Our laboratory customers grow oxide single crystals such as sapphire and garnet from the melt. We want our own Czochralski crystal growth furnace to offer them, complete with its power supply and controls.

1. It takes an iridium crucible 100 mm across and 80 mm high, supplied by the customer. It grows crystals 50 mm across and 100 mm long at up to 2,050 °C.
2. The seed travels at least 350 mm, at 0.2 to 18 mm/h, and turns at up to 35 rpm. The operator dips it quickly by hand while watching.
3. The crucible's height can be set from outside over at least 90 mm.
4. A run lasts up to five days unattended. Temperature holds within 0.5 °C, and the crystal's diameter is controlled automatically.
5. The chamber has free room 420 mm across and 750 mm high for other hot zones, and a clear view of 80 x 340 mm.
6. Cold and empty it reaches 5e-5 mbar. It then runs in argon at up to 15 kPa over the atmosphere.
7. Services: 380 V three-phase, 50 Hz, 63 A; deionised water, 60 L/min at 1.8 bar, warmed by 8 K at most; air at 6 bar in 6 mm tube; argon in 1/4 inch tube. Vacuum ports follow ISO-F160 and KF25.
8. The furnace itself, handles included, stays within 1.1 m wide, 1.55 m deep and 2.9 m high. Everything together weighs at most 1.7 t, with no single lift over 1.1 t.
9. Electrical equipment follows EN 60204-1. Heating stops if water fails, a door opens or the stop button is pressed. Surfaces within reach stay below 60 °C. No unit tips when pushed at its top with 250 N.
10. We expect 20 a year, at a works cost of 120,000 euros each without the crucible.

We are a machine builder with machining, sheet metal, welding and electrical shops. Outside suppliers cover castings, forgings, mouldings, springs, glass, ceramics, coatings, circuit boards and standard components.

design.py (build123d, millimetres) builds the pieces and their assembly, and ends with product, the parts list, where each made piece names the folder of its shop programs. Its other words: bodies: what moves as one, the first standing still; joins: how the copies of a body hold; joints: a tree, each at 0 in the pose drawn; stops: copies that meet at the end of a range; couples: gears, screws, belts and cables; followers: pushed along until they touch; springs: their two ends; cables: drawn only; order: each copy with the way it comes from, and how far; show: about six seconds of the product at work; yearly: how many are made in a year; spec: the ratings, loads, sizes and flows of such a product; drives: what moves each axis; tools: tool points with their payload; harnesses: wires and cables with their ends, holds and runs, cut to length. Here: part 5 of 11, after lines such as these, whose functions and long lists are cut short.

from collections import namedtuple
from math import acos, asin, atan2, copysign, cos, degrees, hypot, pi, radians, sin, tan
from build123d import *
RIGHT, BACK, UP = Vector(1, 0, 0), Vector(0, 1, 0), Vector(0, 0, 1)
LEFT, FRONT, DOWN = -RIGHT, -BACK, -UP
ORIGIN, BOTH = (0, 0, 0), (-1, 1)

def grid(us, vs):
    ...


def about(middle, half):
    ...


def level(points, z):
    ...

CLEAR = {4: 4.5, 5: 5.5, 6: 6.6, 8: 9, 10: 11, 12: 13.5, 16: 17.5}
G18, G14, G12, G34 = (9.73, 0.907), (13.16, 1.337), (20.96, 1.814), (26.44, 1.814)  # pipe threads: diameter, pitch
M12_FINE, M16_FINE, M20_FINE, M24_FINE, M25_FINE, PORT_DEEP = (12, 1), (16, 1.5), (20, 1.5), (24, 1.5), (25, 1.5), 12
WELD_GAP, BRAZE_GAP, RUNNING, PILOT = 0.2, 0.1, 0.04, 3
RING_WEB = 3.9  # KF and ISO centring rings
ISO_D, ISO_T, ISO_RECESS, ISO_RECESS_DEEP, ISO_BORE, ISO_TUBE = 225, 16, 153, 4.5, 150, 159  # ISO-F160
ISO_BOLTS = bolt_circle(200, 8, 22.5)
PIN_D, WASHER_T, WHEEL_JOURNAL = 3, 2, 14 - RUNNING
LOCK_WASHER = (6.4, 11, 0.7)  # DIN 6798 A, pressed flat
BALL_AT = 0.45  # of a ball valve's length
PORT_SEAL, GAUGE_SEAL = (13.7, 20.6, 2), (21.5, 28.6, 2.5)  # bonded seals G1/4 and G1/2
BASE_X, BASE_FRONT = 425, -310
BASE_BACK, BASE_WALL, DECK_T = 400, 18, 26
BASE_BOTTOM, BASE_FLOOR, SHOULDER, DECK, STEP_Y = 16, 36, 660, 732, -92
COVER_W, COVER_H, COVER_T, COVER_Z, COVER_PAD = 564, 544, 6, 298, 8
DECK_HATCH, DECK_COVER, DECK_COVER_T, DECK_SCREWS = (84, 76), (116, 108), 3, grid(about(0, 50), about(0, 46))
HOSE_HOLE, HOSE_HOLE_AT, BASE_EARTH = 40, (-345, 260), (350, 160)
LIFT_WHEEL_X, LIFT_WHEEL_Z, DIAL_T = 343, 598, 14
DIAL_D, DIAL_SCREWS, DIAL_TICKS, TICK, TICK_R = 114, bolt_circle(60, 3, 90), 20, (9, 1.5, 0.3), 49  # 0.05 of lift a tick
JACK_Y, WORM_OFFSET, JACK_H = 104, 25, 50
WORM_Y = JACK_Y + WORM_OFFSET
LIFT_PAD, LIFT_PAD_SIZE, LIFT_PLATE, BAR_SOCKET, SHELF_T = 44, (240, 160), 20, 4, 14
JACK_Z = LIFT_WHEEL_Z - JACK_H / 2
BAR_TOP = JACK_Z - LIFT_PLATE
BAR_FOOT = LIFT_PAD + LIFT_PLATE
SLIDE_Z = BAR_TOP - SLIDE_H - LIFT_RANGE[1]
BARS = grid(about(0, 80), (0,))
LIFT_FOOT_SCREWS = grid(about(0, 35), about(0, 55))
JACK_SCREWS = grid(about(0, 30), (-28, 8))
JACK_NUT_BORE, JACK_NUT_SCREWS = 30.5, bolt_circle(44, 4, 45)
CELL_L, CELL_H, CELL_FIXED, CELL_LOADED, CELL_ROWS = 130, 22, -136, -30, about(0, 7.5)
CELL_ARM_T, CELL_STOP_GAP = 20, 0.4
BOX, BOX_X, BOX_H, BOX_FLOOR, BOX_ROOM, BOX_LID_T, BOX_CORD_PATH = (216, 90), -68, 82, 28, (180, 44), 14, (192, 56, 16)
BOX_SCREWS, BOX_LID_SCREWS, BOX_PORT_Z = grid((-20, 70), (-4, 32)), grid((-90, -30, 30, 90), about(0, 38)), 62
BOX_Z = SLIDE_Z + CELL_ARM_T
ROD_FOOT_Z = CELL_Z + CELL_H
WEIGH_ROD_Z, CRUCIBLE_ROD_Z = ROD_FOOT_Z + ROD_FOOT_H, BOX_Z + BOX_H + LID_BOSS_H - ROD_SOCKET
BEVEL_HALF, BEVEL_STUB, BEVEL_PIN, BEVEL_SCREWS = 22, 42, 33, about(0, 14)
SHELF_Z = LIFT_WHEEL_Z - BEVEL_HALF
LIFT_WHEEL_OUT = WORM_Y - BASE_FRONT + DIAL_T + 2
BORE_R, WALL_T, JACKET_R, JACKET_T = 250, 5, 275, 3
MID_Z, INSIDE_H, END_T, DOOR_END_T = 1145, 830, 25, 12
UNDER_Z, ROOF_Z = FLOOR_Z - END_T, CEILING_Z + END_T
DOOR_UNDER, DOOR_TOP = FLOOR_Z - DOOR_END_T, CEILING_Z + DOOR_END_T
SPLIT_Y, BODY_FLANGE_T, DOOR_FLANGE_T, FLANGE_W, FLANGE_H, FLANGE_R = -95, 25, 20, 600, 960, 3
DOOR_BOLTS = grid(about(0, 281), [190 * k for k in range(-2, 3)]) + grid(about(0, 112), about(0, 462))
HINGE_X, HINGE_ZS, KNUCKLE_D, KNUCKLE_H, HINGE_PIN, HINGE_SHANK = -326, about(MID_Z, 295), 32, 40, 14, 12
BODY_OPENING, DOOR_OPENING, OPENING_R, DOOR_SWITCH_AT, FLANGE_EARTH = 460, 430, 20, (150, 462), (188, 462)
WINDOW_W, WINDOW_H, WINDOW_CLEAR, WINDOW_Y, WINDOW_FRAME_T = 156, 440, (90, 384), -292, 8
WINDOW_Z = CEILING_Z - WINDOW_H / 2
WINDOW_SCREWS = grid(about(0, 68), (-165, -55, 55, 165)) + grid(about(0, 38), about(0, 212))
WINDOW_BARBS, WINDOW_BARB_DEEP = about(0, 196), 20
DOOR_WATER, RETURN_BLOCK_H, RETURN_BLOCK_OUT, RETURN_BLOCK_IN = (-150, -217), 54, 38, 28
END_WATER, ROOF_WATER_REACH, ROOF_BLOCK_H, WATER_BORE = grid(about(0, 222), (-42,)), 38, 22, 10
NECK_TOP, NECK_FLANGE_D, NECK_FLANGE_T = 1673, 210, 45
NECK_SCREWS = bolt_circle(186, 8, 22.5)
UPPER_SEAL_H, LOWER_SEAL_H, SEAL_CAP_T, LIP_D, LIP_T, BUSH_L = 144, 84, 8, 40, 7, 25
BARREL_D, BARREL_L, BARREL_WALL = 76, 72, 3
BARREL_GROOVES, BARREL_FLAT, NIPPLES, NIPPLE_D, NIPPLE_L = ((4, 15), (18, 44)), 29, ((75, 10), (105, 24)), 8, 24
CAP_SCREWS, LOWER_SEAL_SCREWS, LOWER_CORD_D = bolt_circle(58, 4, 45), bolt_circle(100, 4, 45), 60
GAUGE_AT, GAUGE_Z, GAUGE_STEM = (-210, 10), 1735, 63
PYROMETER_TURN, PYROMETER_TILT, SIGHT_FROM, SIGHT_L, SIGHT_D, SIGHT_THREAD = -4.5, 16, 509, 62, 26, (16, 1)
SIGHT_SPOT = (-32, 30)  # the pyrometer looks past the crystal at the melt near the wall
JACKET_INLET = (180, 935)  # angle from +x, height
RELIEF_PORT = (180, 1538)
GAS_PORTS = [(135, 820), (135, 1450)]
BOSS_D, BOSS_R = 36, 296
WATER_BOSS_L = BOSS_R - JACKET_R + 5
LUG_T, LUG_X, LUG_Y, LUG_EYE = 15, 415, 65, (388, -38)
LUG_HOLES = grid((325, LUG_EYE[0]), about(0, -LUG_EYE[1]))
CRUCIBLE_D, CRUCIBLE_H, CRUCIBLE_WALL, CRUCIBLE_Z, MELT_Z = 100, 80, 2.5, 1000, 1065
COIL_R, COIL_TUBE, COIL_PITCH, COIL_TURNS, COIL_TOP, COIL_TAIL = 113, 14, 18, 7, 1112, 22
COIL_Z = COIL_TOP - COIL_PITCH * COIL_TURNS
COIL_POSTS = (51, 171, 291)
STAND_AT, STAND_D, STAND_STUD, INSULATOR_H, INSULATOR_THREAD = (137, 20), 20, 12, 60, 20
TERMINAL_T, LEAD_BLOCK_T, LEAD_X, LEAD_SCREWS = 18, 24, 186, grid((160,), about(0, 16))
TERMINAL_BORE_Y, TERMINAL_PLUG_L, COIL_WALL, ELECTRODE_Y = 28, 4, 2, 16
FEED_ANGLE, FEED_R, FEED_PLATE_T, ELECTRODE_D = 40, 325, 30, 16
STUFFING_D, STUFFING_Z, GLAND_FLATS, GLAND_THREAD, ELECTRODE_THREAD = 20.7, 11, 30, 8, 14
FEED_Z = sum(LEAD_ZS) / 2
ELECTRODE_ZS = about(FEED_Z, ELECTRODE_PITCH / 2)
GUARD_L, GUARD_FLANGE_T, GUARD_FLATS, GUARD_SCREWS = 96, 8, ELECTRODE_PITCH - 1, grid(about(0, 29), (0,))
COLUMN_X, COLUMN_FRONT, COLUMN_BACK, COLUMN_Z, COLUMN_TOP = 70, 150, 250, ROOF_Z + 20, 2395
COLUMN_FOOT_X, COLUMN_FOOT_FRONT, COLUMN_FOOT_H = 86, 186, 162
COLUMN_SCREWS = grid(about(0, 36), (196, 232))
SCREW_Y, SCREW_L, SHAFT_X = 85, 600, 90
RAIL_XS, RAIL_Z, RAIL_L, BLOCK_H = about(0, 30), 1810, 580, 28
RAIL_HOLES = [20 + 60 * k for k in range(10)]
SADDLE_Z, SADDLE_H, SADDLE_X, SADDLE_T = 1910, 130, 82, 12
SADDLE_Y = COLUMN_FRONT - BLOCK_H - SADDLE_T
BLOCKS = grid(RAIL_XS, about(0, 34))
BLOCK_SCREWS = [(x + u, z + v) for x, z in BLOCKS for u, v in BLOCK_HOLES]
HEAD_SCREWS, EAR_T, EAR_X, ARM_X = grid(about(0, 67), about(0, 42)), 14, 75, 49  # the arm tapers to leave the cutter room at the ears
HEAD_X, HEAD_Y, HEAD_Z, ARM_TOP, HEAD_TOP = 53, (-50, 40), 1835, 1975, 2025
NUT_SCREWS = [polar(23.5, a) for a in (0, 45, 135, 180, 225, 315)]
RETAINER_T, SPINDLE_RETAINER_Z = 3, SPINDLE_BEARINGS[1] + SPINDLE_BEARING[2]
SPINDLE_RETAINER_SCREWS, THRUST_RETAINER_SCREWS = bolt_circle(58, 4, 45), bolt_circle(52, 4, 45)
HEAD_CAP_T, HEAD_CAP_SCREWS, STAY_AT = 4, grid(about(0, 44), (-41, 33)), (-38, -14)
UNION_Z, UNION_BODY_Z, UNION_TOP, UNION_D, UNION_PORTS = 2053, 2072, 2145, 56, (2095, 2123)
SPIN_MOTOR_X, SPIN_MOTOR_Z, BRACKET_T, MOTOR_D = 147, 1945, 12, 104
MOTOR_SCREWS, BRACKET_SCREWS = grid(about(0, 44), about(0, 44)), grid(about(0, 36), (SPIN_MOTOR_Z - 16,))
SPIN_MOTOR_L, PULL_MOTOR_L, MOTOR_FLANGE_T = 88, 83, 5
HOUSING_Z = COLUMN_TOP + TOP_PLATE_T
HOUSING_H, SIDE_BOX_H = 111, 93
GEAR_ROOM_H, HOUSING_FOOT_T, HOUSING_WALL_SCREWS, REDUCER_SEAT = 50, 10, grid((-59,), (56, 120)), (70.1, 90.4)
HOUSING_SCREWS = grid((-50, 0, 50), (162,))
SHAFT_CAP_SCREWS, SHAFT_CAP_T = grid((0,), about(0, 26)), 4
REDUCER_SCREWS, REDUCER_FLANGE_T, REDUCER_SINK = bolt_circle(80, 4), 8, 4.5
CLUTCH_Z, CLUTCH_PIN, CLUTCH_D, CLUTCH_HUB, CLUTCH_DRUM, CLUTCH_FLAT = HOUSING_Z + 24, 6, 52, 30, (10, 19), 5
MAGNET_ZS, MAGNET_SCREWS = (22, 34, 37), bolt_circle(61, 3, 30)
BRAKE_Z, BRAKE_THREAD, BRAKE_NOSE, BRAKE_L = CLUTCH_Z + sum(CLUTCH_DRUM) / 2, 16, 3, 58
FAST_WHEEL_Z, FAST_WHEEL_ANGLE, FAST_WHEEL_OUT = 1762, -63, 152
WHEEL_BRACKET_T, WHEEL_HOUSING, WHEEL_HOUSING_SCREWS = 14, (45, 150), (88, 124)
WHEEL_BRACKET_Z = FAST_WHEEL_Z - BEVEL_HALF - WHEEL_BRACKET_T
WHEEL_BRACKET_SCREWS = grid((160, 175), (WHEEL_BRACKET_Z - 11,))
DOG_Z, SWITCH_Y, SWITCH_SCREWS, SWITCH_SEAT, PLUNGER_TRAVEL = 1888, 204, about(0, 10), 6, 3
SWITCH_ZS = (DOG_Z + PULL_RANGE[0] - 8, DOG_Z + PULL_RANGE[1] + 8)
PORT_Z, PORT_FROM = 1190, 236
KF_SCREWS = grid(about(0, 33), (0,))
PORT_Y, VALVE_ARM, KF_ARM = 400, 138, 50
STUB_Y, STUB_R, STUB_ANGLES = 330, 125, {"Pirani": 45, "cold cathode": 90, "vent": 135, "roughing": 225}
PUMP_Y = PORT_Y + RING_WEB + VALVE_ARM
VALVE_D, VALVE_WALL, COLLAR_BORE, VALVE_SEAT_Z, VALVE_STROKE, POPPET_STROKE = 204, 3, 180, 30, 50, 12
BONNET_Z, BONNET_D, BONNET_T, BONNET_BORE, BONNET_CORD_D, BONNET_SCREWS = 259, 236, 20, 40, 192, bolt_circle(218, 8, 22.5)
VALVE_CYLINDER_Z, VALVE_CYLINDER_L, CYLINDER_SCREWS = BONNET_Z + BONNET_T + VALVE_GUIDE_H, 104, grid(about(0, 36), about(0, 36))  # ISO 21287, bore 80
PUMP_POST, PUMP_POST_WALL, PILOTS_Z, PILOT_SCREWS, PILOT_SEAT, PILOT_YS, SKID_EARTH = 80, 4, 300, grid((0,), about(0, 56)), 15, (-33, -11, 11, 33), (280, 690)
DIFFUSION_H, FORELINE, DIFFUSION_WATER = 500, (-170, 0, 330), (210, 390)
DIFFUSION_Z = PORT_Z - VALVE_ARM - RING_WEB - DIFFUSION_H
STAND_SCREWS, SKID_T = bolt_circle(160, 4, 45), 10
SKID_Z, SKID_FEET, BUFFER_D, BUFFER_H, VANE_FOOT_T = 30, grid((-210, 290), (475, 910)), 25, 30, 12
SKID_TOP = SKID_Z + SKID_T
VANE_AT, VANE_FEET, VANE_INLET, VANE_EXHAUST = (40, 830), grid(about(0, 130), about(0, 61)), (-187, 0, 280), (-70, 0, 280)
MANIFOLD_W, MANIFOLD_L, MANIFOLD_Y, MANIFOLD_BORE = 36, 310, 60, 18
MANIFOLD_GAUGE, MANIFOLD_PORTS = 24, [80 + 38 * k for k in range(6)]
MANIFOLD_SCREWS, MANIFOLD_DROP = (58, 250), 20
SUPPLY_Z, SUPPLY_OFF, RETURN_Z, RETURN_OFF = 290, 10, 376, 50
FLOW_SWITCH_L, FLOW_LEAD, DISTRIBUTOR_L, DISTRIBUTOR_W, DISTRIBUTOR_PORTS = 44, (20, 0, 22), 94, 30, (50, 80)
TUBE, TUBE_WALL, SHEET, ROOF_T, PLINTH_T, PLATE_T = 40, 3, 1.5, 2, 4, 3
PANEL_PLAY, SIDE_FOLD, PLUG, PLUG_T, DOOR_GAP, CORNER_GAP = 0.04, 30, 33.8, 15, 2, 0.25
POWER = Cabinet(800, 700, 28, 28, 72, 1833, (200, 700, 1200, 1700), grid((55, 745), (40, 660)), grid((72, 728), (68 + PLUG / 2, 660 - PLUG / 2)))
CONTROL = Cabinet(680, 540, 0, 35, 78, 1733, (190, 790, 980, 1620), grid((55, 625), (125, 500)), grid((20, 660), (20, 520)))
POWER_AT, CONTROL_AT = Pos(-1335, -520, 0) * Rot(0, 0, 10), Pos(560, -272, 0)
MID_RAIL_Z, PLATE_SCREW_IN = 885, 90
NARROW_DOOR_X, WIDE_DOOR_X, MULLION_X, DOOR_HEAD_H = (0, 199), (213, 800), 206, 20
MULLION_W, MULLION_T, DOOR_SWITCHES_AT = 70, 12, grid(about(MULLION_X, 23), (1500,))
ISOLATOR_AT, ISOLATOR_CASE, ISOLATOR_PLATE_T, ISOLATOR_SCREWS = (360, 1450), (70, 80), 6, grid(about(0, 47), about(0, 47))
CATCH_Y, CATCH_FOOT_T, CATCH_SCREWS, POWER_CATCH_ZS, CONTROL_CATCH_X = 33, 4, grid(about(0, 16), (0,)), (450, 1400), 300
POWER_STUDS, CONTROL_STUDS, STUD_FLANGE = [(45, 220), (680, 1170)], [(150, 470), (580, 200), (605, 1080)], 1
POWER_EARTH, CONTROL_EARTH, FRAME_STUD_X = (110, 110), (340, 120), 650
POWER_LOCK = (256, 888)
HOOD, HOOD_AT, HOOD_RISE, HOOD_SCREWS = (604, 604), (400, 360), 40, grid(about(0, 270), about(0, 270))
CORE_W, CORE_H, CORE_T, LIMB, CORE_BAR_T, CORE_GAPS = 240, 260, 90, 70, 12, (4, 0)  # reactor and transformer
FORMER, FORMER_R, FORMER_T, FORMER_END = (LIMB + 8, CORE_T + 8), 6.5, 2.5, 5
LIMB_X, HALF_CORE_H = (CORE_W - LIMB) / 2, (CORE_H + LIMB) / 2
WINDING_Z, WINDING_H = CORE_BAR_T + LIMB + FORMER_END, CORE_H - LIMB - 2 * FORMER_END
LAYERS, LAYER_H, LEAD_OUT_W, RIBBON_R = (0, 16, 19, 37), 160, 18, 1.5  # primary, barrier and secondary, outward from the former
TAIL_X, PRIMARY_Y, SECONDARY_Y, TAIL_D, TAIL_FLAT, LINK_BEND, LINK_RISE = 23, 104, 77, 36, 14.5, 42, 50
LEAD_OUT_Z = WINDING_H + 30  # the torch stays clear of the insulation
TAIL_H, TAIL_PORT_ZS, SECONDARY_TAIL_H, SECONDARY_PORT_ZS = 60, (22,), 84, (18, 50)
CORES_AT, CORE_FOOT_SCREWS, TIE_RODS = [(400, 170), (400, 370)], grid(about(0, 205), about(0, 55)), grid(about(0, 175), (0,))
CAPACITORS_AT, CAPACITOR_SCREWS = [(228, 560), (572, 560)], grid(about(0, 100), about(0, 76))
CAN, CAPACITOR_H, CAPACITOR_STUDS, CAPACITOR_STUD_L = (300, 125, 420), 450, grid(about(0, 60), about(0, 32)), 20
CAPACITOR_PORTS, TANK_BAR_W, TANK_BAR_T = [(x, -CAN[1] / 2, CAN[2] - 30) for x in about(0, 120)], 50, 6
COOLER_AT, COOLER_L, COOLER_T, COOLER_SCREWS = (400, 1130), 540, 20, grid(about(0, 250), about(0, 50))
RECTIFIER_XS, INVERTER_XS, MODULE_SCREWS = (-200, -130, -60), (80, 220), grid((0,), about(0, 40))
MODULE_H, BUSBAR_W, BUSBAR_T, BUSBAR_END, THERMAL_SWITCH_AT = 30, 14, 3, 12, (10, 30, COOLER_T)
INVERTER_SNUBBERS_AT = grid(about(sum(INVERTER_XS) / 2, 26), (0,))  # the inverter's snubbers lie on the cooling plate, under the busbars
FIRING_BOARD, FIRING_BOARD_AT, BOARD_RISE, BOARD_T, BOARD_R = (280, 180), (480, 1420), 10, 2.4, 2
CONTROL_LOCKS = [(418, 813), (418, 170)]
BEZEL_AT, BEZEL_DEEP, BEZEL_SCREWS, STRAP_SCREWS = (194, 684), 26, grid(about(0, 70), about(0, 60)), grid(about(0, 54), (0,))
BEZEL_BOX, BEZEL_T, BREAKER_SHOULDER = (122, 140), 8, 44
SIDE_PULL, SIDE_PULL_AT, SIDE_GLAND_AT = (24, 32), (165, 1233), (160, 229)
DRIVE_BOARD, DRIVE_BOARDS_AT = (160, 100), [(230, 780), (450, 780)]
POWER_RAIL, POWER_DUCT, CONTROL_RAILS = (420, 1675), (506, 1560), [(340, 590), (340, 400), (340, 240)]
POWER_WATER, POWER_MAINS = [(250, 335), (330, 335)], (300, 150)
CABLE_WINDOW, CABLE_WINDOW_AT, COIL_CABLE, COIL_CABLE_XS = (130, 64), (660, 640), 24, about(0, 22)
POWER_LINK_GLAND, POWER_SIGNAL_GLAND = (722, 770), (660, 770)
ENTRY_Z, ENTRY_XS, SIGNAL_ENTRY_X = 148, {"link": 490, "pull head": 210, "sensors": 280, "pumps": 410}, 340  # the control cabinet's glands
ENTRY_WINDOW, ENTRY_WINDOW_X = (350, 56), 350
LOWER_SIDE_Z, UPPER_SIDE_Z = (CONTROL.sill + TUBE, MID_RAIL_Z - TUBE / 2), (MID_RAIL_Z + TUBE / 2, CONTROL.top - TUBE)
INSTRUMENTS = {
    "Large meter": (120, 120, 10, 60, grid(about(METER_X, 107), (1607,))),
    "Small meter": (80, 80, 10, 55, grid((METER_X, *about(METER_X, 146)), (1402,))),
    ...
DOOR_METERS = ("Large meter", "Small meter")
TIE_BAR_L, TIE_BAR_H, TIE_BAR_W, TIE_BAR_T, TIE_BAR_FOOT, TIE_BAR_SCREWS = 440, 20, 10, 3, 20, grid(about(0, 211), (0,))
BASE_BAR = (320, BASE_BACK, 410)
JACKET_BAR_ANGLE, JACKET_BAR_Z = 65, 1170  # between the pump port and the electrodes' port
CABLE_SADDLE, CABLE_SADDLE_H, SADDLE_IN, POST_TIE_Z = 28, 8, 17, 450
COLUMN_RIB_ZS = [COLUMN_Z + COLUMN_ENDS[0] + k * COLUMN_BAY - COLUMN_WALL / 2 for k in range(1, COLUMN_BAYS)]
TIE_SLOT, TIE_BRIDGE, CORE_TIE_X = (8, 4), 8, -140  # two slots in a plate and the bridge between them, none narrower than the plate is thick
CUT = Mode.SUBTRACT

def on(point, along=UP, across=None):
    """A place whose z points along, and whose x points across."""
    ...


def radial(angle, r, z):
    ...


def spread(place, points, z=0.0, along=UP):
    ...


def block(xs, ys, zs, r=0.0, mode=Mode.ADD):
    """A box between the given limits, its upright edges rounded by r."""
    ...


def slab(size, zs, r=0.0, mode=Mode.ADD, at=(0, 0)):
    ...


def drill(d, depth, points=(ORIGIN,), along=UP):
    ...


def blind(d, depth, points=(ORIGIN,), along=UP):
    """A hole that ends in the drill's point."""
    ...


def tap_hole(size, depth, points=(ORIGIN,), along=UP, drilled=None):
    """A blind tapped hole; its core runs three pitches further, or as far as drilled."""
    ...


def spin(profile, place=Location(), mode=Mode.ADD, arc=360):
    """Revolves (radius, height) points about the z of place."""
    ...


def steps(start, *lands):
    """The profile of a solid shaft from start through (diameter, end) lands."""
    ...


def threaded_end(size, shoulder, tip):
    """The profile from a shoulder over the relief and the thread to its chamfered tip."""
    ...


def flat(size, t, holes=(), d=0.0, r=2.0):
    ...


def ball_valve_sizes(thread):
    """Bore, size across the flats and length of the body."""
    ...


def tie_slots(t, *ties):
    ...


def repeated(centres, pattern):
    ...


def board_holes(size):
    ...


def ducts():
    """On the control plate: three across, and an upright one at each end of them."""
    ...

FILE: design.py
def tail_post(height, ports):
    """Brazed to a hollow conductor or a bar, it takes a water-cooled cable on top and hoses at the side."""
    shoulder, mouths = height - ELECTRODE_THREAD - 2, [(TAIL_FLAT, 0, z) for z in ports]
    spin(steps(-TANK_BAR_T, (COIL_TUBE - BRAZE_GAP, 0), (TAIL_D, shoulder))[:-1] + threaded_end(M16_FINE, shoulder, height))
    drill(21, TAIL_D, mouths, RIGHT)
    tap_hole(G14, 9, mouths, LEFT, TAIL_FLAT)


def make_winding_tail():
    with BuildPart() as tail:
        tail_post(TAIL_H, TAIL_PORT_ZS)
        drill(WATER_BORE, TAIL_H + TANK_BAR_T, [(0, 0, -TANK_BAR_T)])
    return tail.part


def make_secondary_tail():
    """A wall between its two ports parts the winding's water from the coil's."""
    low, high = SECONDARY_PORT_ZS
    with BuildPart() as tail:
        tail_post(SECONDARY_TAIL_H, SECONDARY_PORT_ZS)
        blind(WATER_BORE, TANK_BAR_T + low + 7, [(0, 0, -TANK_BAR_T)])
        blind(WATER_BORE, SECONDARY_TAIL_H - high + 7, [(0, 0, SECONDARY_TAIL_H)], DOWN)
    return tail.part


def make_core_foot():
    with BuildPart() as foot:
        slab((440, 140), (0, CORE_BAR_T), 6)
        drill(CLEAR[8], CORE_BAR_T, level(CORE_FOOT_SCREWS, 0))
        drill(10, CORE_BAR_T, level(TIE_RODS, 0))
    return foot.part


def make_core_bar():
    plate = flat((390, CORE_T), CORE_BAR_T, TIE_RODS, CLEAR[10], 6)
    with BuildPart() as bar:
        add(plate)
        tie_slots(CORE_BAR_T, (CORE_TIE_X, 0, 90))
    return bar.part


def make_core():
    """One half; the gaps lie under the windings."""
    with BuildPart() as core:
        block(about(0, CORE_W / 2), (0, HALF_CORE_H), about(0, CORE_T / 2))
        block(about(0, CORE_W / 2 - LIMB), (LIMB, HALF_CORE_H), about(0, CORE_T / 2), mode=CUT)
    return core.part


def make_gap_shim():
    return flat((LIMB, CORE_T), CORE_GAPS[0], r=0)


def make_coil_former():
    with BuildPart() as former:
        slab(FORMER, (0, CORE_H - LIMB), FORMER_R)
        slab([side - 2 * FORMER_T for side in FORMER], (0, CORE_H - LIMB), FORMER_R - FORMER_T, CUT)
    return former.part


def winding(inner, outer, zs):
    """The room between two distances from the former."""
    for build, mode in ((outer, Mode.ADD), (inner, CUT)):
        slab([side + 2 * build for side in FORMER], zs, FORMER_R + build, mode)


def make_reactor_winding():
    """50 turns of strip on each limb: 10 mH at 60 A, with both gaps."""
    with BuildPart() as coil:
        winding(0, 22, (0, WINDING_H))
    return coil.part


def make_transformer_core():
    """One half of a cut ribbon core: 0.68 T at 680 V and 2.3 kHz, about 80 W in both."""
    with BuildPart() as core:
        slab((CORE_W, CORE_H + LIMB), about(0, CORE_T / 2), LIMB + RIBBON_R)
        slab((CORE_W - 2 * LIMB, CORE_H - LIMB), about(0, CORE_T / 2), RIBBON_R, CUT)
        split(bisect_by=Plane.XZ)
    return core.part


def make_primary_winding():
    """Ten turns of hollow conductor on each limb; the start comes out over the secondary in front, the finish behind."""
    with BuildPart() as coil:
        winding(*LAYERS[:2], (0, LAYER_H))
        for side in BOTH:
            root = FORMER[1] / 2
            block(about(-TAIL_X, LEAD_OUT_W / 2), (side * root, side * (root + LAYERS[1])), (LAYER_H, WINDING_H))
            block(about(-TAIL_X, LEAD_OUT_W / 2), (side * root, side * (PRIMARY_Y + LEAD_OUT_W / 2)), (LAYER_H + 6, WINDING_H))
            slab((LEAD_OUT_W,) * 2, (WINDING_H, LEAD_OUT_Z), at=(-TAIL_X, side * PRIMARY_Y))
            drill(COIL_TUBE + BRAZE_GAP, TANK_BAR_T, [(-TAIL_X, side * PRIMARY_Y, LEAD_OUT_Z)], DOWN)
    return coil.part


def make_winding_barrier():
    with BuildPart() as barrier:
        winding(*LAYERS[1:3], (-4, LAYER_H + 4))
    return barrier.part


def make_secondary_winding():
    """Five turns on each limb, right over the primary: 10 uH of leakage in all. The start is in front, the finish behind.
    A turn of silicone wire round the right one senses the tank's voltage."""
    with BuildPart() as coil:
        winding(*LAYERS[2:], (0, LAYER_H))
        for side in BOTH:
            slab((LEAD_OUT_W,) * 2, (LAYER_H, LEAD_OUT_Z), at=(TAIL_X, side * SECONDARY_Y))
            drill(COIL_TUBE + BRAZE_GAP, TANK_BAR_T, [(TAIL_X, side * SECONDARY_Y, LEAD_OUT_Z)], DOWN)
    return coil.part


def make_winding_link():
    """It takes current and water from the finish on one limb to the finish on the other, so that the flux rises in one and falls in the other."""
    with BuildPart() as link:
        with BuildLine(Plane.XZ) as path:
            FilletPolyline((-LIMB_X, -TANK_BAR_T), (-LIMB_X, LINK_RISE), (LIMB_X, LINK_RISE), (LIMB_X, -TANK_BAR_T), radius=LINK_BEND)
        with BuildSketch(Plane((-LIMB_X, 0, -TANK_BAR_T))):
            Circle(COIL_TUBE / 2)
            Circle(COIL_TUBE / 2 - COIL_WALL, mode=CUT)
        sweep(path=path.wire())
    return link.part


# ================================================================ where the pieces go
def up(z):
    return Pos(0, 0, z)


def facing(x, y, z):
    """On a face that looks to the front: x runs to the right and y up."""
    return on((x, y, z), FRONT)


def on_front(cabinet_at, points, y=0.0):
    return [cabinet_at * facing(x, y, z) for x, z in points]


def through(place, z, length, along=RIGHT):
    """A cross pin's place."""
    return place * on(Vector(0, 0, z) - along * length / 2, along)


def each(places, *then):
    return [place * step for place in places for step in then]


def ball_of(valve, thread):
    return valve * on((0, 0, BALL_AT * ball_valve_sizes(thread)[2]), BACK)


def after(valve, thread):
    return valve * up(ball_valve_sizes(thread)[2])


def baffles(zs):
    """Their gaps lie right and left in turn."""
    return [up(z) * Rot(0, 180 * k, 0) for k, z in enumerate(zs)]


FLIP = Rot(180, 0, 0)
BEHIND = up(-SHEET) * FLIP
SEALED = up(PORT_SEAL[2])
SIDES = [Location(), Rot(0, 0, 180)]
COVERS = [facing(0, BASE_FRONT - COVER_PAD, COVER_Z), on((0, BASE_BACK + COVER_PAD, COVER_Z), BACK)]
BASE_GLAND = on((BASE_X, CONTROL_AT.position.Y + SIDE_GLAND_AT[0], SIDE_GLAND_AT[1]), RIGHT)
LIFT = Pos(0, JACK_Y)

BALANCE = Pos(BOX_X, 0, BOX_Z)
BOX_PORT = BALANCE * on((-BOX[0] / 2, 0, BOX_PORT_Z), LEFT)
WORM = on((0, WORM_Y, LIFT_WHEEL_Z), RIGHT, UP)
LIFT_BEVEL = on((LIFT_WHEEL_X, WORM_Y, LIFT_WHEEL_Z), LEFT, FRONT)
FAST_BEVEL = Pos(SHAFT_X, SCREW_Y, FAST_WHEEL_Z) * Rot(0, 0, FAST_WHEEL_ANGLE)
WHEEL_BRACKET = FAST_BEVEL * up(WHEEL_BRACKET_Z - FAST_WHEEL_Z)
LIFT_IN, LIFT_OUT, FAST_IN, FAST_OUT = each((LIFT_BEVEL, FAST_BEVEL), on(ORIGIN, RIGHT, BACK), on(ORIGIN, UP, BACK))
LIFT_IN, FAST_IN = LIFT_IN * Rot(0, 0, 50), FAST_IN * Rot(0, 0, 222)
WHEELS = [LIFT_IN * up(LIFT_WHEEL_OUT), FAST_IN * up(FAST_WHEEL_OUT)]
DIAL = facing(LIFT_WHEEL_X, BASE_FRONT, LIFT_WHEEL_Z)
SPLIT, WINDOW = facing(0, SPLIT_Y, MID_Z), facing(0, WINDOW_Y, WINDOW_Z)
HINGES = [Pos(HINGE_X, SPLIT_Y, z) for z in HINGE_ZS]
SIGHT = Pos(*SIGHT_SPOT, MELT_Z) * Rot(0, 0, PYROMETER_TURN) * Rot(0, PYROMETER_TILT, 0) * up(SIGHT_FROM)
SEALS = [up(UNDER_Z) * Rot(0, 180, 0), up(NECK_TOP)]
SEAL_TOPS = [SEALS[0] * up(LOWER_SEAL_H), SEALS[1] * up(UPPER_SEAL_H)]
SEAL_WATER = each(SEAL_TOPS, *[radial(angle, BARREL_D / 2, z - BARREL_L) for angle, z in NIPPLES])
FLOOR_WATER = spread(Location(), END_WATER, UNDER_Z - WATER_BOSS_L, DOWN)
DECK_COVER_AT, GROMMET = Pos(LIFT_WHEEL_X, WORM_Y, DECK), on((HOSE_HOLE_AT[0], BASE_BACK, HOSE_HOLE_AT[1]), BACK)
DOOR_SWITCHES = [SPLIT * Pos(DOOR_SWITCH_AT) * FLIP, *each(on_front(POWER_AT, DOOR_SWITCHES_AT), BEHIND)]
EARTHS = [SPLIT * Pos(*FLANGE_EARTH, -BODY_FLANGE_T) * FLIP, on((BASE_EARTH[0], BASE_BACK, BASE_EARTH[1]), BACK, RIGHT), Pos(*SKID_EARTH, SKID_TOP),
          POWER_AT * Pos(*POWER_EARTH, POWER.sill) * Rot(0, 0, 90), CONTROL_AT * Pos(*CONTROL_EARTH, CONTROL.sill) * Rot(0, 0, 90)]
GAS_BOSSES = [radial(a, BOSS_R, z) for a, z in (RELIEF_PORT, *GAS_PORTS)]
RELIEF_VALVE, *GAS_VALVES = each(GAS_BOSSES, SEALED)
MAIN_VALVE = Pos(0, PUMP_Y, PORT_Z - VALVE_ARM)
VALVE_PLATE, BONNET, VALVE_CYLINDER = (MAIN_VALVE * up(z) for z in (VALVE_SEAT_Z, BONNET_Z, VALVE_CYLINDER_Z))
CYLINDER_PORTS, VALVE_AIR = [on((47.75, 0, z), RIGHT) for z in (8.2, VALVE_CYLINDER_L - 8.2)], on((-21, 0, 97), LEFT)
PILOTS, PILOT_PORTS = on((PUMP_POST / 2, PUMP_Y, PILOTS_Z), RIGHT), [*[Pos(8, y, 46) for y in PILOT_YS], on((-30, 0, 10), LEFT), Pos(-14, PILOT_YS[-1], 46)]
FEED, PORT = radial(FEED_ANGLE, FEED_R, FEED_Z), radial(90, PORT_Y, PORT_Z)
FEED_PLATE = FEED * up(RING_WEB)
ELECTRODE_HOLES = [(0, z - FEED_Z) for z in ELECTRODE_ZS]
POSTS = [Rot(0, 0, a) * Pos(COIL_R, 0, COIL_TOP + COIL_PITCH * (a / 360 - 1)) for a in COIL_POSTS]
LEAD_BLOCKS = [up(z + TERMINAL_T / 2) for z in (COIL_Z, COIL_TOP)]
SADDLE, SCREW = facing(0, SADDLE_Y, SADDLE_Z), Pos(0, SCREW_Y)
RAILS = [on((x, COLUMN_FRONT, RAIL_Z), FRONT, UP) for x in RAIL_XS]
RAIL_BLOCKS = [on((x, COLUMN_FRONT, SADDLE_Z + z), FRONT, UP * z) for x, z in BLOCKS]
SPIN_MOTOR, PULL_MOTOR = Pos(SPIN_MOTOR_X, 0, SPIN_MOTOR_Z) * FLIP, SCREW * up(HOUSING_Z + HOUSING_H)
SHAFT_TOP = Pos(SHAFT_X, SCREW_Y, HOUSING_Z + SIDE_BOX_H)
BRAKE = on((0, SCREW_Y + CLUTCH_D / 2, BRAKE_Z), BACK)
SWITCHES, PLUNGER = [on((COLUMN_X, SWITCH_Y, z), RIGHT) for z in SWITCH_ZS], on((-14, 0, 7), RIGHT)
STUBS = {name: on(Vector(0, STUB_Y, PORT_Z) + way * STUB_R, way, BACK) for name, way in
         ((name, Vector(cos(radians(a)), 0, sin(radians(a)))) for name, a in STUB_ANGLES.items())}
JOINED, VALVE_SIDE = up(RING_WEB), on((KF_ARM, 0, KF_ARM), RIGHT)
DIFFUSION, VANE = Pos(0, PUMP_Y, DIFFUSION_Z), Pos(*VANE_AT, SKID_TOP + BUFFER_H)
SMALL_VALVES = each((STUBS["vent"], STUBS["roughing"], DIFFUSION * Pos(FORELINE) * Rot(0, 0, 90)), JOINED)
KF_FACES = [*STUBS.values(), DIFFUSION * Pos(FORELINE), *each(SMALL_VALVES[1:], VALVE_SIDE * Rot(0, 0, 90)), VANE * Pos(VANE_INLET), VANE * Pos(VANE_EXHAUST)]
KF_JOINTS = each(KF_FACES, up(RING_WEB / 2))
HOSE_TAILS, FORELINE_TEE = each(SMALL_VALVES[1:], VALVE_SIDE * JOINED), VANE * Pos(VANE_INLET) * Rot(0, 0, 90) * JOINED
MANIFOLDS = [Pos(-BASE_X - SUPPLY_OFF - MANIFOLD_W / 2, MANIFOLD_Y, SUPPLY_Z) * Rot(0, 180, 0), Pos(-BASE_X - RETURN_OFF - MANIFOLD_W / 2, MANIFOLD_Y, RETURN_Z)]
SUPPLY_POSTS, RETURN_POSTS = ([on((-BASE_X, MANIFOLD_Y + y, z), LEFT) for y in MANIFOLD_SCREWS] for z in (SUPPLY_Z + MANIFOLD_DROP, RETURN_Z - MANIFOLD_DROP))
SUPPLY_BARBS, (*RETURN_PORTS, SPARE_PORT) = (spread(m, grid((0,), MANIFOLD_PORTS), MANIFOLD_W / 2) for m in MANIFOLDS)
RETURN_BARBS = each(RETURN_PORTS, up(FLOW_SWITCH_L))
GAUGES = [Pos(*GAUGE_AT, GAUGE_Z - GAUGE_STEM), MANIFOLDS[1] * Pos(0, MANIFOLD_GAUGE, MANIFOLD_W / 2 + GAUGE_SEAL[2])]
WATER_SWITCH = MANIFOLDS[0] * Pos(0, MANIFOLD_GAUGE, MANIFOLD_W / 2)
WATER_VALVE, WATER_OUT = each(MANIFOLDS, on((0, MANIFOLD_L, 0), BACK, UP))
PUMP_WATER = [DIFFUSION * on((100, 0, z), RIGHT) for z in DIFFUSION_WATER]
GAUGE_DIALS = each(GAUGES, on((0, -14, GAUGE_STEM), FRONT))
JACKET_BARBS = {
    "door in": on((DOOR_WATER[0] - 16, DOOR_WATER[1], DOOR_UNDER - 18), LEFT),
    "return": on((DOOR_WATER[0] - 16, DOOR_WATER[1], DOOR_TOP + RETURN_BLOCK_OUT), LEFT),
    "from body": Pos(DOOR_WATER[0] + RETURN_BLOCK_IN, DOOR_WATER[1], DOOR_TOP + RETURN_BLOCK_H),
    "body out": Pos(*END_WATER[0], ROOF_Z + ROOF_BLOCK_H),
    "body in": radial(JACKET_INLET[0], BOSS_R, JACKET_INLET[1]),
}
WINDOW_WATER = [WINDOW * on((-WINDOW_W / 2, y, -WINDOW_BARB_DEEP), LEFT) for y in WINDOW_BARBS]
UNION_WATER = [on((2 - UNION_D / 2, 0, z), LEFT) for z in UNION_PORTS]
CLIPS = {  # by the hose's outside diameter; those that move come first
    12: WINDOW_WATER + UNION_WATER + SEAL_WATER + FLOOR_WATER + PUMP_WATER + SUPPLY_BARBS[1:2] + SUPPLY_BARBS[3:] + RETURN_BARBS[1:],
    19: [JACKET_BARBS["door in"], JACKET_BARBS["return"], JACKET_BARBS["body in"], SUPPLY_BARBS[0], SUPPLY_BARBS[2], RETURN_BARBS[0]],
    24: [JACKET_BARBS["from body"], JACKET_BARBS["body out"]],
    34: each(HOSE_TAILS + each([FORELINE_TEE], up(50), on((0, 0, 50), LEFT)), up(18)),
}


def posts(cabinet_at, cabinet, y):
    return [cabinet_at * Pos(x, y, cabinet.sill) for x in (TUBE / 2, cabinet.width - TUBE / 2)]


def rear_rails(cabinet_at, cabinet, zs):
    return [cabinet_at * on((TUBE, cabinet.depth - TUBE / 2, z), RIGHT) for z in zs]


def side_rails(cabinet_at, cabinet, zs):
    return [cabinet_at * on((x, cabinet.front + TUBE, z), BACK) for z, x in grid(zs, (TUBE / 2, cabinet.width - TUBE / 2))]


def frame_nuts(cabinet_at, cabinet):
    return spread(cabinet_at, cabinet.feet, cabinet.sill - PLINTH_T - PLUG_T) + spread(cabinet_at, cabinet.eyes, cabinet.top - PLUG_T)


def flank(cabinet_at, cabinet, zs, right):
    return cabinet_at * on((cabinet.width * right, (cabinet.front + cabinet.depth) / 2, sum(zs) / 2), RIGHT if right else LEFT)


def flank_screws(cabinet_at, cabinet):
    folds = ((cabinet.front + TUBE + SHEET + PANEL_PLAY / 2, BACK), (cabinet.depth - TUBE - SHEET - PANEL_PLAY / 2, FRONT))
    return [cabinet_at * on((x, y, z), way) for y, way in folds for x, z in grid((TUBE / 2, cabinet.width - TUBE / 2), cabinet.screws)]


def on_back(cabinet_at, cabinet, points):
    return [cabinet_at * on((x, cabinet.depth + ROOF_T, z), BACK) for x, z in points]


def on_left(cabinet_at, points):
    return [cabinet_at * on((0, y, z), LEFT) for y, z in points]


def door_at(cabinet_at, xs, zs):
    return cabinet_at * facing(sum(xs) / 2, 0, sum(zs) / 2)


def pivots(cabinet_at, points, zs):
    return spread(cabinet_at, points, zs[0] - DOOR_GAP) + spread(cabinet_at, points, zs[1] + DOOR_GAP, DOWN)


def instruments(name):
    return on_front(POWER_AT if name in DOOR_METERS else CONTROL_AT, INSTRUMENTS[name][4])


POWER_RAIL_ZS = (POWER.sill + TUBE / 2, POWER.top - TUBE / 2)
CONTROL_RAIL_ZS = (CONTROL.sill + TUBE / 2, MID_RAIL_Z, CONTROL.top - TUBE / 2)
POWER_PLATE = POWER_AT * facing(0, POWER.depth - TUBE - PLATE_T, 0)
CONTROL_PLATE = CONTROL_AT * facing(0, CONTROL.depth - TUBE - PLATE_T, 0)
COOLER, FIRING = POWER_PLATE * Pos(COOLER_AT), POWER_PLATE * Pos(*FIRING_BOARD_AT, BOARD_RISE)
MODULES = spread(COOLER, grid(RECTIFIER_XS + INVERTER_XS, (0,)), COOLER_T)
BUS = COOLER * up(COOLER_T + MODULE_H)
INVERTER_SNUBBERS = spread(COOLER, INVERTER_SNUBBERS_AT, COOLER_T)
COOLER_BARBS = [COOLER * on(Vector(0, 0, COOLER_T / 2) + way * COOLER_L / 2, way) for way in (LEFT, RIGHT)]
DIN_RAILS = [POWER_PLATE * Pos(POWER_RAIL), *spread(CONTROL_PLATE, CONTROL_RAILS)]
BOARD_POSTS = spread(POWER_PLATE, repeated([FIRING_BOARD_AT], board_holes(FIRING_BOARD))) + spread(CONTROL_PLATE, repeated(DRIVE_BOARDS_AT, board_holes(DRIVE_BOARD)))
CORES, CAPACITORS = spread(POWER_AT, CORES_AT, POWER.sill), spread(POWER_AT, CAPACITORS_AT, POWER.sill)
LIMBS = grid(about(0, LIMB_X), (0,))
YOKES = [core * up(CORE_BAR_T + CORE_H + gap) for core, gap in zip(CORES, CORE_GAPS)]
TANK_BARS = spread(POWER_AT, [(POWER.width / 2, CAPACITORS_AT[0][1] + y) for _, y in CAPACITOR_STUDS[:2]], POWER.sill + CAPACITOR_H)
WINDINGS = spread(CORES[1], LIMBS, WINDING_Z)  # both limbs are wound alike and stand the same way round
WINDING_TOP = CORES[1] * up(WINDING_Z + LEAD_OUT_Z)
SECONDARY_TAILS = [WINDING_TOP * Pos(x + TAIL_X, -SECONDARY_Y) * Rot(0, 0, turn) for (x, _), turn in zip(LIMBS, (165, 0))]
TAILS = [*[WINDING_TOP * Pos(x - TAIL_X, -PRIMARY_Y) * Rot(0, 0, -90) for x, _ in LIMBS],
         *[bar * up(TANK_BAR_T) * turn for bar, turn in zip(TANK_BARS, SIDES[::-1])]]  # primary left and right, tank front and rear
TAIL_PORTS, SECONDARY_PORTS = (each(tails, *[on((TAIL_FLAT, 0, z), RIGHT) for z in zs]) for tails, zs in ((TAILS, TAIL_PORT_ZS), (SECONDARY_TAILS, SECONDARY_PORT_ZS)))
TAIL_TOPS, TAIL_BARBS = each(TAILS, up(TAIL_H)) + each(SECONDARY_TAILS, up(SECONDARY_TAIL_H)), TAIL_PORTS[2:] + SECONDARY_PORTS
CAPACITOR_BARBS = each(CAPACITORS, *[on(port, FRONT) for port in CAPACITOR_PORTS])
HOOD_FOOT = POWER_AT * Pos(*HOOD_AT, POWER.top + ROOF_T)
ISOLATOR = POWER_AT * on((POWER.width, *ISOLATOR_AT), LEFT)
BEZEL = CONTROL_AT * facing(BEZEL_AT[0], 0, BEZEL_AT[1])
BREAKER_BACK = BEZEL_DEEP + SHEET + BREAKER_SHOULDER
LOCKS = [place * Rot(0, 0, turn) for place, turn in zip(on_front(POWER_AT, [POWER_LOCK]) + on_front(CONTROL_AT, CONTROL_LOCKS), (180, 90, 270))]
LARGE_GLANDS = on_left(POWER_AT, [POWER_MAINS]) + on_back(POWER_AT, POWER, [POWER_LINK_GLAND]) + on_back(CONTROL_AT, CONTROL, grid(ENTRY_XS.values(), (ENTRY_Z,)))
SIGNAL_GLANDS = on_back(POWER_AT, POWER, [POWER_SIGNAL_GLAND]) + on_back(CONTROL_AT, CONTROL, [(SIGNAL_ENTRY_X, ENTRY_Z)])
CLEATS = each(on_back(POWER_AT, POWER, [CABLE_WINDOW_AT]), *SIDES)
COIL_CABLE_WAYS = on_back(POWER_AT, POWER, repeated([CABLE_WINDOW_AT], grid(COIL_CABLE_XS, (0,))))
SIDE_GLAND, BULKHEADS = on_left(CONTROL_AT, [SIDE_GLAND_AT])[0], on_left(POWER_AT, POWER_WATER)
DISTRIBUTORS = each(BULKHEADS, BEHIND * up(6))
BRANCHES = each(DISTRIBUTORS, *[on((0, -DISTRIBUTOR_W / 2, z), FRONT) for z in DISTRIBUTOR_PORTS])
BRANCH_BARBS = BRANCHES[:2] + each(BRANCHES[2:], up(FLOW_SWITCH_L))
FLOW_SWITCHES = RETURN_PORTS + BRANCHES[2:]
CLIPS[19] += COOLER_BARBS + CAPACITOR_BARBS + TAIL_BARBS + BRANCH_BARBS
CLIPS[24] += BULKHEADS
COUPLERS = [POWER_AT * on((x, 455, 15), BACK) for x in (-205, -173)]
MAINS_PLUG = POWER_AT * on((10, 790, 48), BACK)
STUDS = each(on_front(POWER_AT, POWER_STUDS) + on_front(CONTROL_AT, CONTROL_STUDS), BEHIND) + on_front(POWER_AT, [(FRAME_STUD_X, POWER_RAIL_ZS[1])], POWER.depth - TUBE)
TIE_BARS = {  # by their use: the copy that carries each, and its place
    "base upright": ("Base-1", on(BASE_BAR, BACK, UP)),
    "jacket": ("Body jacket-1", radial(JACKET_BAR_ANGLE, JACKET_R, JACKET_BAR_Z) * Rot(0, 0, 90)),
    "mains low": ("Power right side-1", POWER_AT * on((POWER.width - SHEET, 300, 480), LEFT, UP)),
    "mains high": ("Power right side-1", POWER_AT * on((POWER.width - SHEET, 300, 1040), LEFT, UP)),
    "power side": ("Power right side-1", POWER_AT * on((POWER.width - SHEET, 320, 1640), LEFT, BACK)),
    "feed side": ("Power side rail-4", POWER_AT * on((POWER.width - TUBE, 400, POWER_RAIL_ZS[1]), LEFT, BACK)),
    "feed rear": ("Power cross rail-4", POWER_AT * on((400, POWER.depth - TUBE, POWER_RAIL_ZS[1]), FRONT, RIGHT)),
    "power head": ("Power cross rail-2", POWER_AT * on((480, POWER.front + TUBE, POWER_RAIL_ZS[1]), BACK, RIGHT)),
    "mullion low": ("Mullion-1", POWER_AT * on((MULLION_X, POWER.front + MULLION_T, 600), BACK, UP)),
    "mullion high": ("Mullion-1", POWER_AT * on((MULLION_X, POWER.front + MULLION_T, 1440), BACK, UP)),
    "meter door": ("Meter door-1", POWER_AT * on((735, SHEET, 1320), BACK, UP)),
    "entry": ("Control cross rail-4", CONTROL_AT * on((ENTRY_WINDOW_X, CONTROL.depth - 28, LOWER_SIDE_Z[0]), UP, RIGHT)),
    "control floor": ("Control plinth-1", CONTROL_AT * on((CONTROL.width / 2, 190, CONTROL.sill), UP, RIGHT)),
    "breaker door": ("Breaker door-1", CONTROL_AT * on((95, SHEET, 570), BACK, UP)),
    "control left": ("Louvred side-1", CONTROL_AT * on((SHEET, CONTROL.depth / 2, 1075), RIGHT, BACK)),
    "control right": ("Louvred side-2", CONTROL_AT * on((CONTROL.width - SHEET, CONTROL.depth / 2, 1075), LEFT, BACK)),
    "panel": ("Instrument panel-1", CONTROL_AT * on((410, SHEET, 1310), BACK, UP)),
}
CABLE_SADDLES = {  # likewise
    "left high": ("Column-1", on((SADDLE_IN - COLUMN_X, COLUMN_BACK, COLUMN_TOP - 20), BACK, UP) * Rot(0, 0, 20)),
    "left low": ("Column-1", on((SADDLE_IN - COLUMN_X, COLUMN_BACK, COLUMN_RIB_ZS[1]), BACK, UP)),
    "right high": ("Column-1", on((COLUMN_X - SADDLE_IN, COLUMN_BACK, COLUMN_RIB_ZS[2]), BACK, RIGHT) * Rot(0, 0, 10)),
    "right low": ("Column-1", on((COLUMN_FOOT_X, 228, 1720), RIGHT, UP)),
    "roof": ("Body roof-1", on((200, 140, ROOF_Z), UP, BACK)),
    "balance": ("Balance box-1", on((-110, -BOX[1] / 2, BOX_Z + 25), FRONT, RIGHT)),
    "water front": ("Base-1", on((-BASE_X, 235, 416), LEFT, BACK)),
    "water rear": ("Base-1", on((-BASE_X, 370, 230), LEFT, UP)),
    "air low": ("Base-1", on((140, BASE_BACK, 660), BACK, UP)),
    "air high": ("Valve body-1", Pos(0, PUMP_Y) * radial(-22, VALVE_D / 2, 1200) * Rot(0, 0, 90)),
    "air left": ("Body jacket-1", radial(122, JACKET_R, 900) * Rot(0, 0, 90)),
}

CATCHES = [*[POWER_AT * on((MULLION_X - MULLION_W / 2, CATCH_Y, z), LEFT, UP) for z in POWER_CATCH_ZS],
           *[CONTROL_AT * on((CONTROL_CATCH_X, CATCH_Y, z), out, BACK.cross(out)) for z, out in zip(LOWER_SIDE_Z, (UP, DOWN))]]
DUCTS = each([CONTROL_PLATE], *ducts()) + [POWER_PLATE * Pos(POWER_DUCT)]

FASTENERS = {  # by their use
    "Lift foot screw": ("ISO4762 M10x35", spread(LIFT, LIFT_FOOT_SCREWS, BAR_FOOT)),
    "Bar foot screw": ("ISO4762 M10x35", spread(LIFT, BARS, LIFT_PAD + 11, DOWN)),
    "Bar head screw": ("ISO4762 M10x35", spread(LIFT, BARS, JACK_Z)),
    "Jack case screw": ("ISO4762 M6x25", spread(LIFT, JACK_SCREWS, BAR_TOP + 7, DOWN)),
    "Jack nut screw": ("ISO4762 M5x20", spread(LIFT, JACK_NUT_SCREWS, SLIDE_Z - 10, DOWN)),
    "Cell screw": ("ISO4762 M6x35", spread(Location(), grid((CELL_FIXED,), CELL_ROWS), ROD_FOOT_Z)),
    "Rod foot screw": ("ISO4762 M6x35", spread(Location(), grid((CELL_LOADED,), CELL_ROWS), WEIGH_ROD_Z)),
    "Box screw": ("ISO4762 M6x35", spread(BALANCE, BOX_SCREWS, -CELL_ARM_T, DOWN)),
    "Box lid screw": ("ISO4762 M6x25", spread(BALANCE, BOX_LID_SCREWS, BOX_H + BOX_LID_T)),
    "Deck screw": ("ISO7380 M5x10", spread(DECK_COVER_AT, DECK_SCREWS, DECK_COVER_T)),
    "Earth screw": ("ISO7380 M6x12", each(EARTHS, up(LOCK_WASHER[2]))),
    "Tie bar screw": ("ISO7380 M5x10", spread(TIE_BARS["base upright"][1], TIE_BAR_SCREWS, TIE_BAR_T)),
    "Bonnet screw": ("ISO4017 M8x40", spread(BONNET, BONNET_SCREWS, BONNET_T)),
    "Cylinder screw": ("ISO4762 M8x180", spread(VALVE_CYLINDER, CYLINDER_SCREWS, VALVE_CYLINDER_L)),
    "Lift bevel screw": ("ISO4762 M5x20", spread(Pos(LIFT_WHEEL_X, WORM_Y), grid((0,), BEVEL_SCREWS), SHELF_Z - SHELF_T, DOWN)),
    "Dial screw": ("ISO4762 M5x20", spread(DIAL, DIAL_SCREWS, DIAL_T - 5)),
    "Lug bolt": ("ISO4762 M16x40", spread(Location(), [(side * x, y) for side in BOTH for x, y in LUG_HOLES if (x, y) != LUG_EYE], DECK + LUG_T)),
    "Door bolt": ("ISO4762 M16x40", spread(SPLIT, DOOR_BOLTS, DOOR_FLANGE_T)),
    "Window screw": ("ISO7380 M6x16", spread(WINDOW, WINDOW_SCREWS, WINDOW_FRAME_T)),
    "Neck screw": ("ISO4762 M8x25", spread(Location(), NECK_SCREWS, NECK_TOP + 13)),
    "Lower seal screw": ("ISO4762 M8x25", spread(Location(), LOWER_SEAL_SCREWS, UNDER_Z - 12, DOWN)),
    "Seal cap screw": ("ISO7380 M5x10", [p for top in SEAL_TOPS for p in spread(top, CAP_SCREWS, SEAL_CAP_T - 5)]),
    "Lead bolt": ("ISO4017 M8x40", [p for lead in LEAD_BLOCKS for p in spread(lead, LEAD_SCREWS, LEAD_BLOCK_T)]),
    "Stand bolt": ("ISO4017 M8x40", [Pos(*STAND_AT, COIL_Z + TERMINAL_T / 2)]),
    "Guard screw": ("ISO4762 M5x20", spread(FEED_PLATE, repeated(ELECTRODE_HOLES, GUARD_SCREWS), FEED_PLATE_T + GUARD_FLANGE_T)),
    "Feed bolt": ("ISO4017 M10x65", spread(FEED_PLATE, ISO_BOLTS, FEED_PLATE_T + WASHER_T)),
    "Column screw": ("ISO4762 M12x40", spread(Location(), COLUMN_SCREWS, COLUMN_Z + 25)),
    "Rail screw": ("ISO4762 M4x16", [p for rail in RAILS for p in spread(rail, grid(RAIL_HOLES, (0,)), 9.7)]),
    "Block screw": ("ISO4762 M4x12", spread(SADDLE, BLOCK_SCREWS, -4.5)),
    "Head screw": ("ISO4762 M8x25", spread(SADDLE, HEAD_SCREWS, EAR_T)),
    "Ball nut screw": ("ISO4762 M6x25", spread(SCREW, NUT_SCREWS, HEAD_Z - 10, DOWN)),
    "Head cap screw": ("ISO7380 M4x12", spread(Location(), HEAD_CAP_SCREWS, HEAD_TOP + HEAD_CAP_T)),
    "Stay screw": ("ISO4762 M5x65", [Pos(*STAY_AT, UNION_BODY_Z + 8)]),
    "Motor bracket screw": ("ISO4762 M8x20", [on((HEAD_X + 10, y, z), RIGHT) for y, z in BRACKET_SCREWS]),
    "Spin motor screw": ("ISO4762 M6x35", spread(SPIN_MOTOR, MOTOR_SCREWS, MOTOR_FLANGE_T)),
    "Top plate screw": ("ISO4762 M10x35", spread(Location(), COLUMN_SCREWS, HOUSING_Z)),
    "Spindle retainer screw": ("ISO7380 M4x12", spread(Location(), SPINDLE_RETAINER_SCREWS, SPINDLE_RETAINER_Z + RETAINER_T)),
    "Thrust retainer screw": ("ISO7380 M4x12", spread(SCREW, THRUST_RETAINER_SCREWS, HOUSING_Z + RETAINER_T)),
    "Housing wall screw": ("ISO4762 M6x35", spread(Location(), HOUSING_WALL_SCREWS, COLUMN_TOP, DOWN)),
    "Housing screw": ("ISO4762 M8x20", spread(Location(), HOUSING_SCREWS, HOUSING_Z + 10)),
    "Reducer screw": ("ISO4762 M4x12", spread(PULL_MOTOR, REDUCER_SCREWS, -REDUCER_SINK)),
    "Magnet screw": ("ISO4762 M4x12", spread(SCREW, MAGNET_SCREWS, CLUTCH_Z + MAGNET_ZS[1], DOWN)),
    "Pull motor screw": ("ISO7380 M6x16", spread(PULL_MOTOR, MOTOR_SCREWS, MOTOR_FLANGE_T)),
    "Shaft cap screw": ("ISO4762 M4x12", spread(SHAFT_TOP, SHAFT_CAP_SCREWS, 4)),
    "Wheel bracket screw": ("ISO4762 M6x25", [on((COLUMN_X + 14, y, z), RIGHT) for y, z in WHEEL_BRACKET_SCREWS]),
    "Fast bevel screw": ("ISO4762 M5x20", spread(WHEEL_BRACKET, grid(BEVEL_SCREWS, (0,)), 0, DOWN)),
    "Wheel housing screw": ("ISO4762 M6x25", spread(WHEEL_BRACKET, grid(WHEEL_HOUSING_SCREWS, (0,)), 0, DOWN)),
    "Switch screw": ("ISO4762 M4x16", [p for switch in SWITCHES for p in spread(switch, grid((0,), SWITCH_SCREWS), SWITCH_SEAT)]),
    "Port bolt": ("ISO4762 M10x35", spread(PORT, ISO_BOLTS, -ISO_T, DOWN)),
    "Pump flange bolt": ("ISO4762 M10x35", spread(DIFFUSION, ISO_BOLTS, DIFFUSION_H - ISO_T, DOWN)),
    "KF screw": ("ISO4762 M5x20", each(KF_JOINTS, *[facing(x, -9, 0) for x, _ in KF_SCREWS])),
    "Pump seat bolt": ("ISO4762 M8x20", spread(DIFFUSION, STAND_SCREWS, -SKID_T, DOWN)),
    "Vane pump screw": ("ISO4762 M8x20", spread(VANE, VANE_FEET, VANE_FOOT_T)),
    "Pilot screw": ("ISO4762 M5x20", spread(PILOTS, PILOT_SCREWS, PILOT_SEAT)),
    "Supply screw": ("ISO4762 M8x60", each(SUPPLY_POSTS, up(SUPPLY_OFF + MANIFOLD_W))),
    "Return screw": ("ISO4762 M8x100", each(RETURN_POSTS, up(RETURN_OFF + MANIFOLD_W))),
    "Power side screw": ("ISO7380 M5x10", flank_screws(POWER_AT, POWER)),
    "Power back screw": ("ISO7380 M5x10", on_back(POWER_AT, POWER, grid((TUBE / 2, POWER.width - TUBE / 2), POWER.screws))),
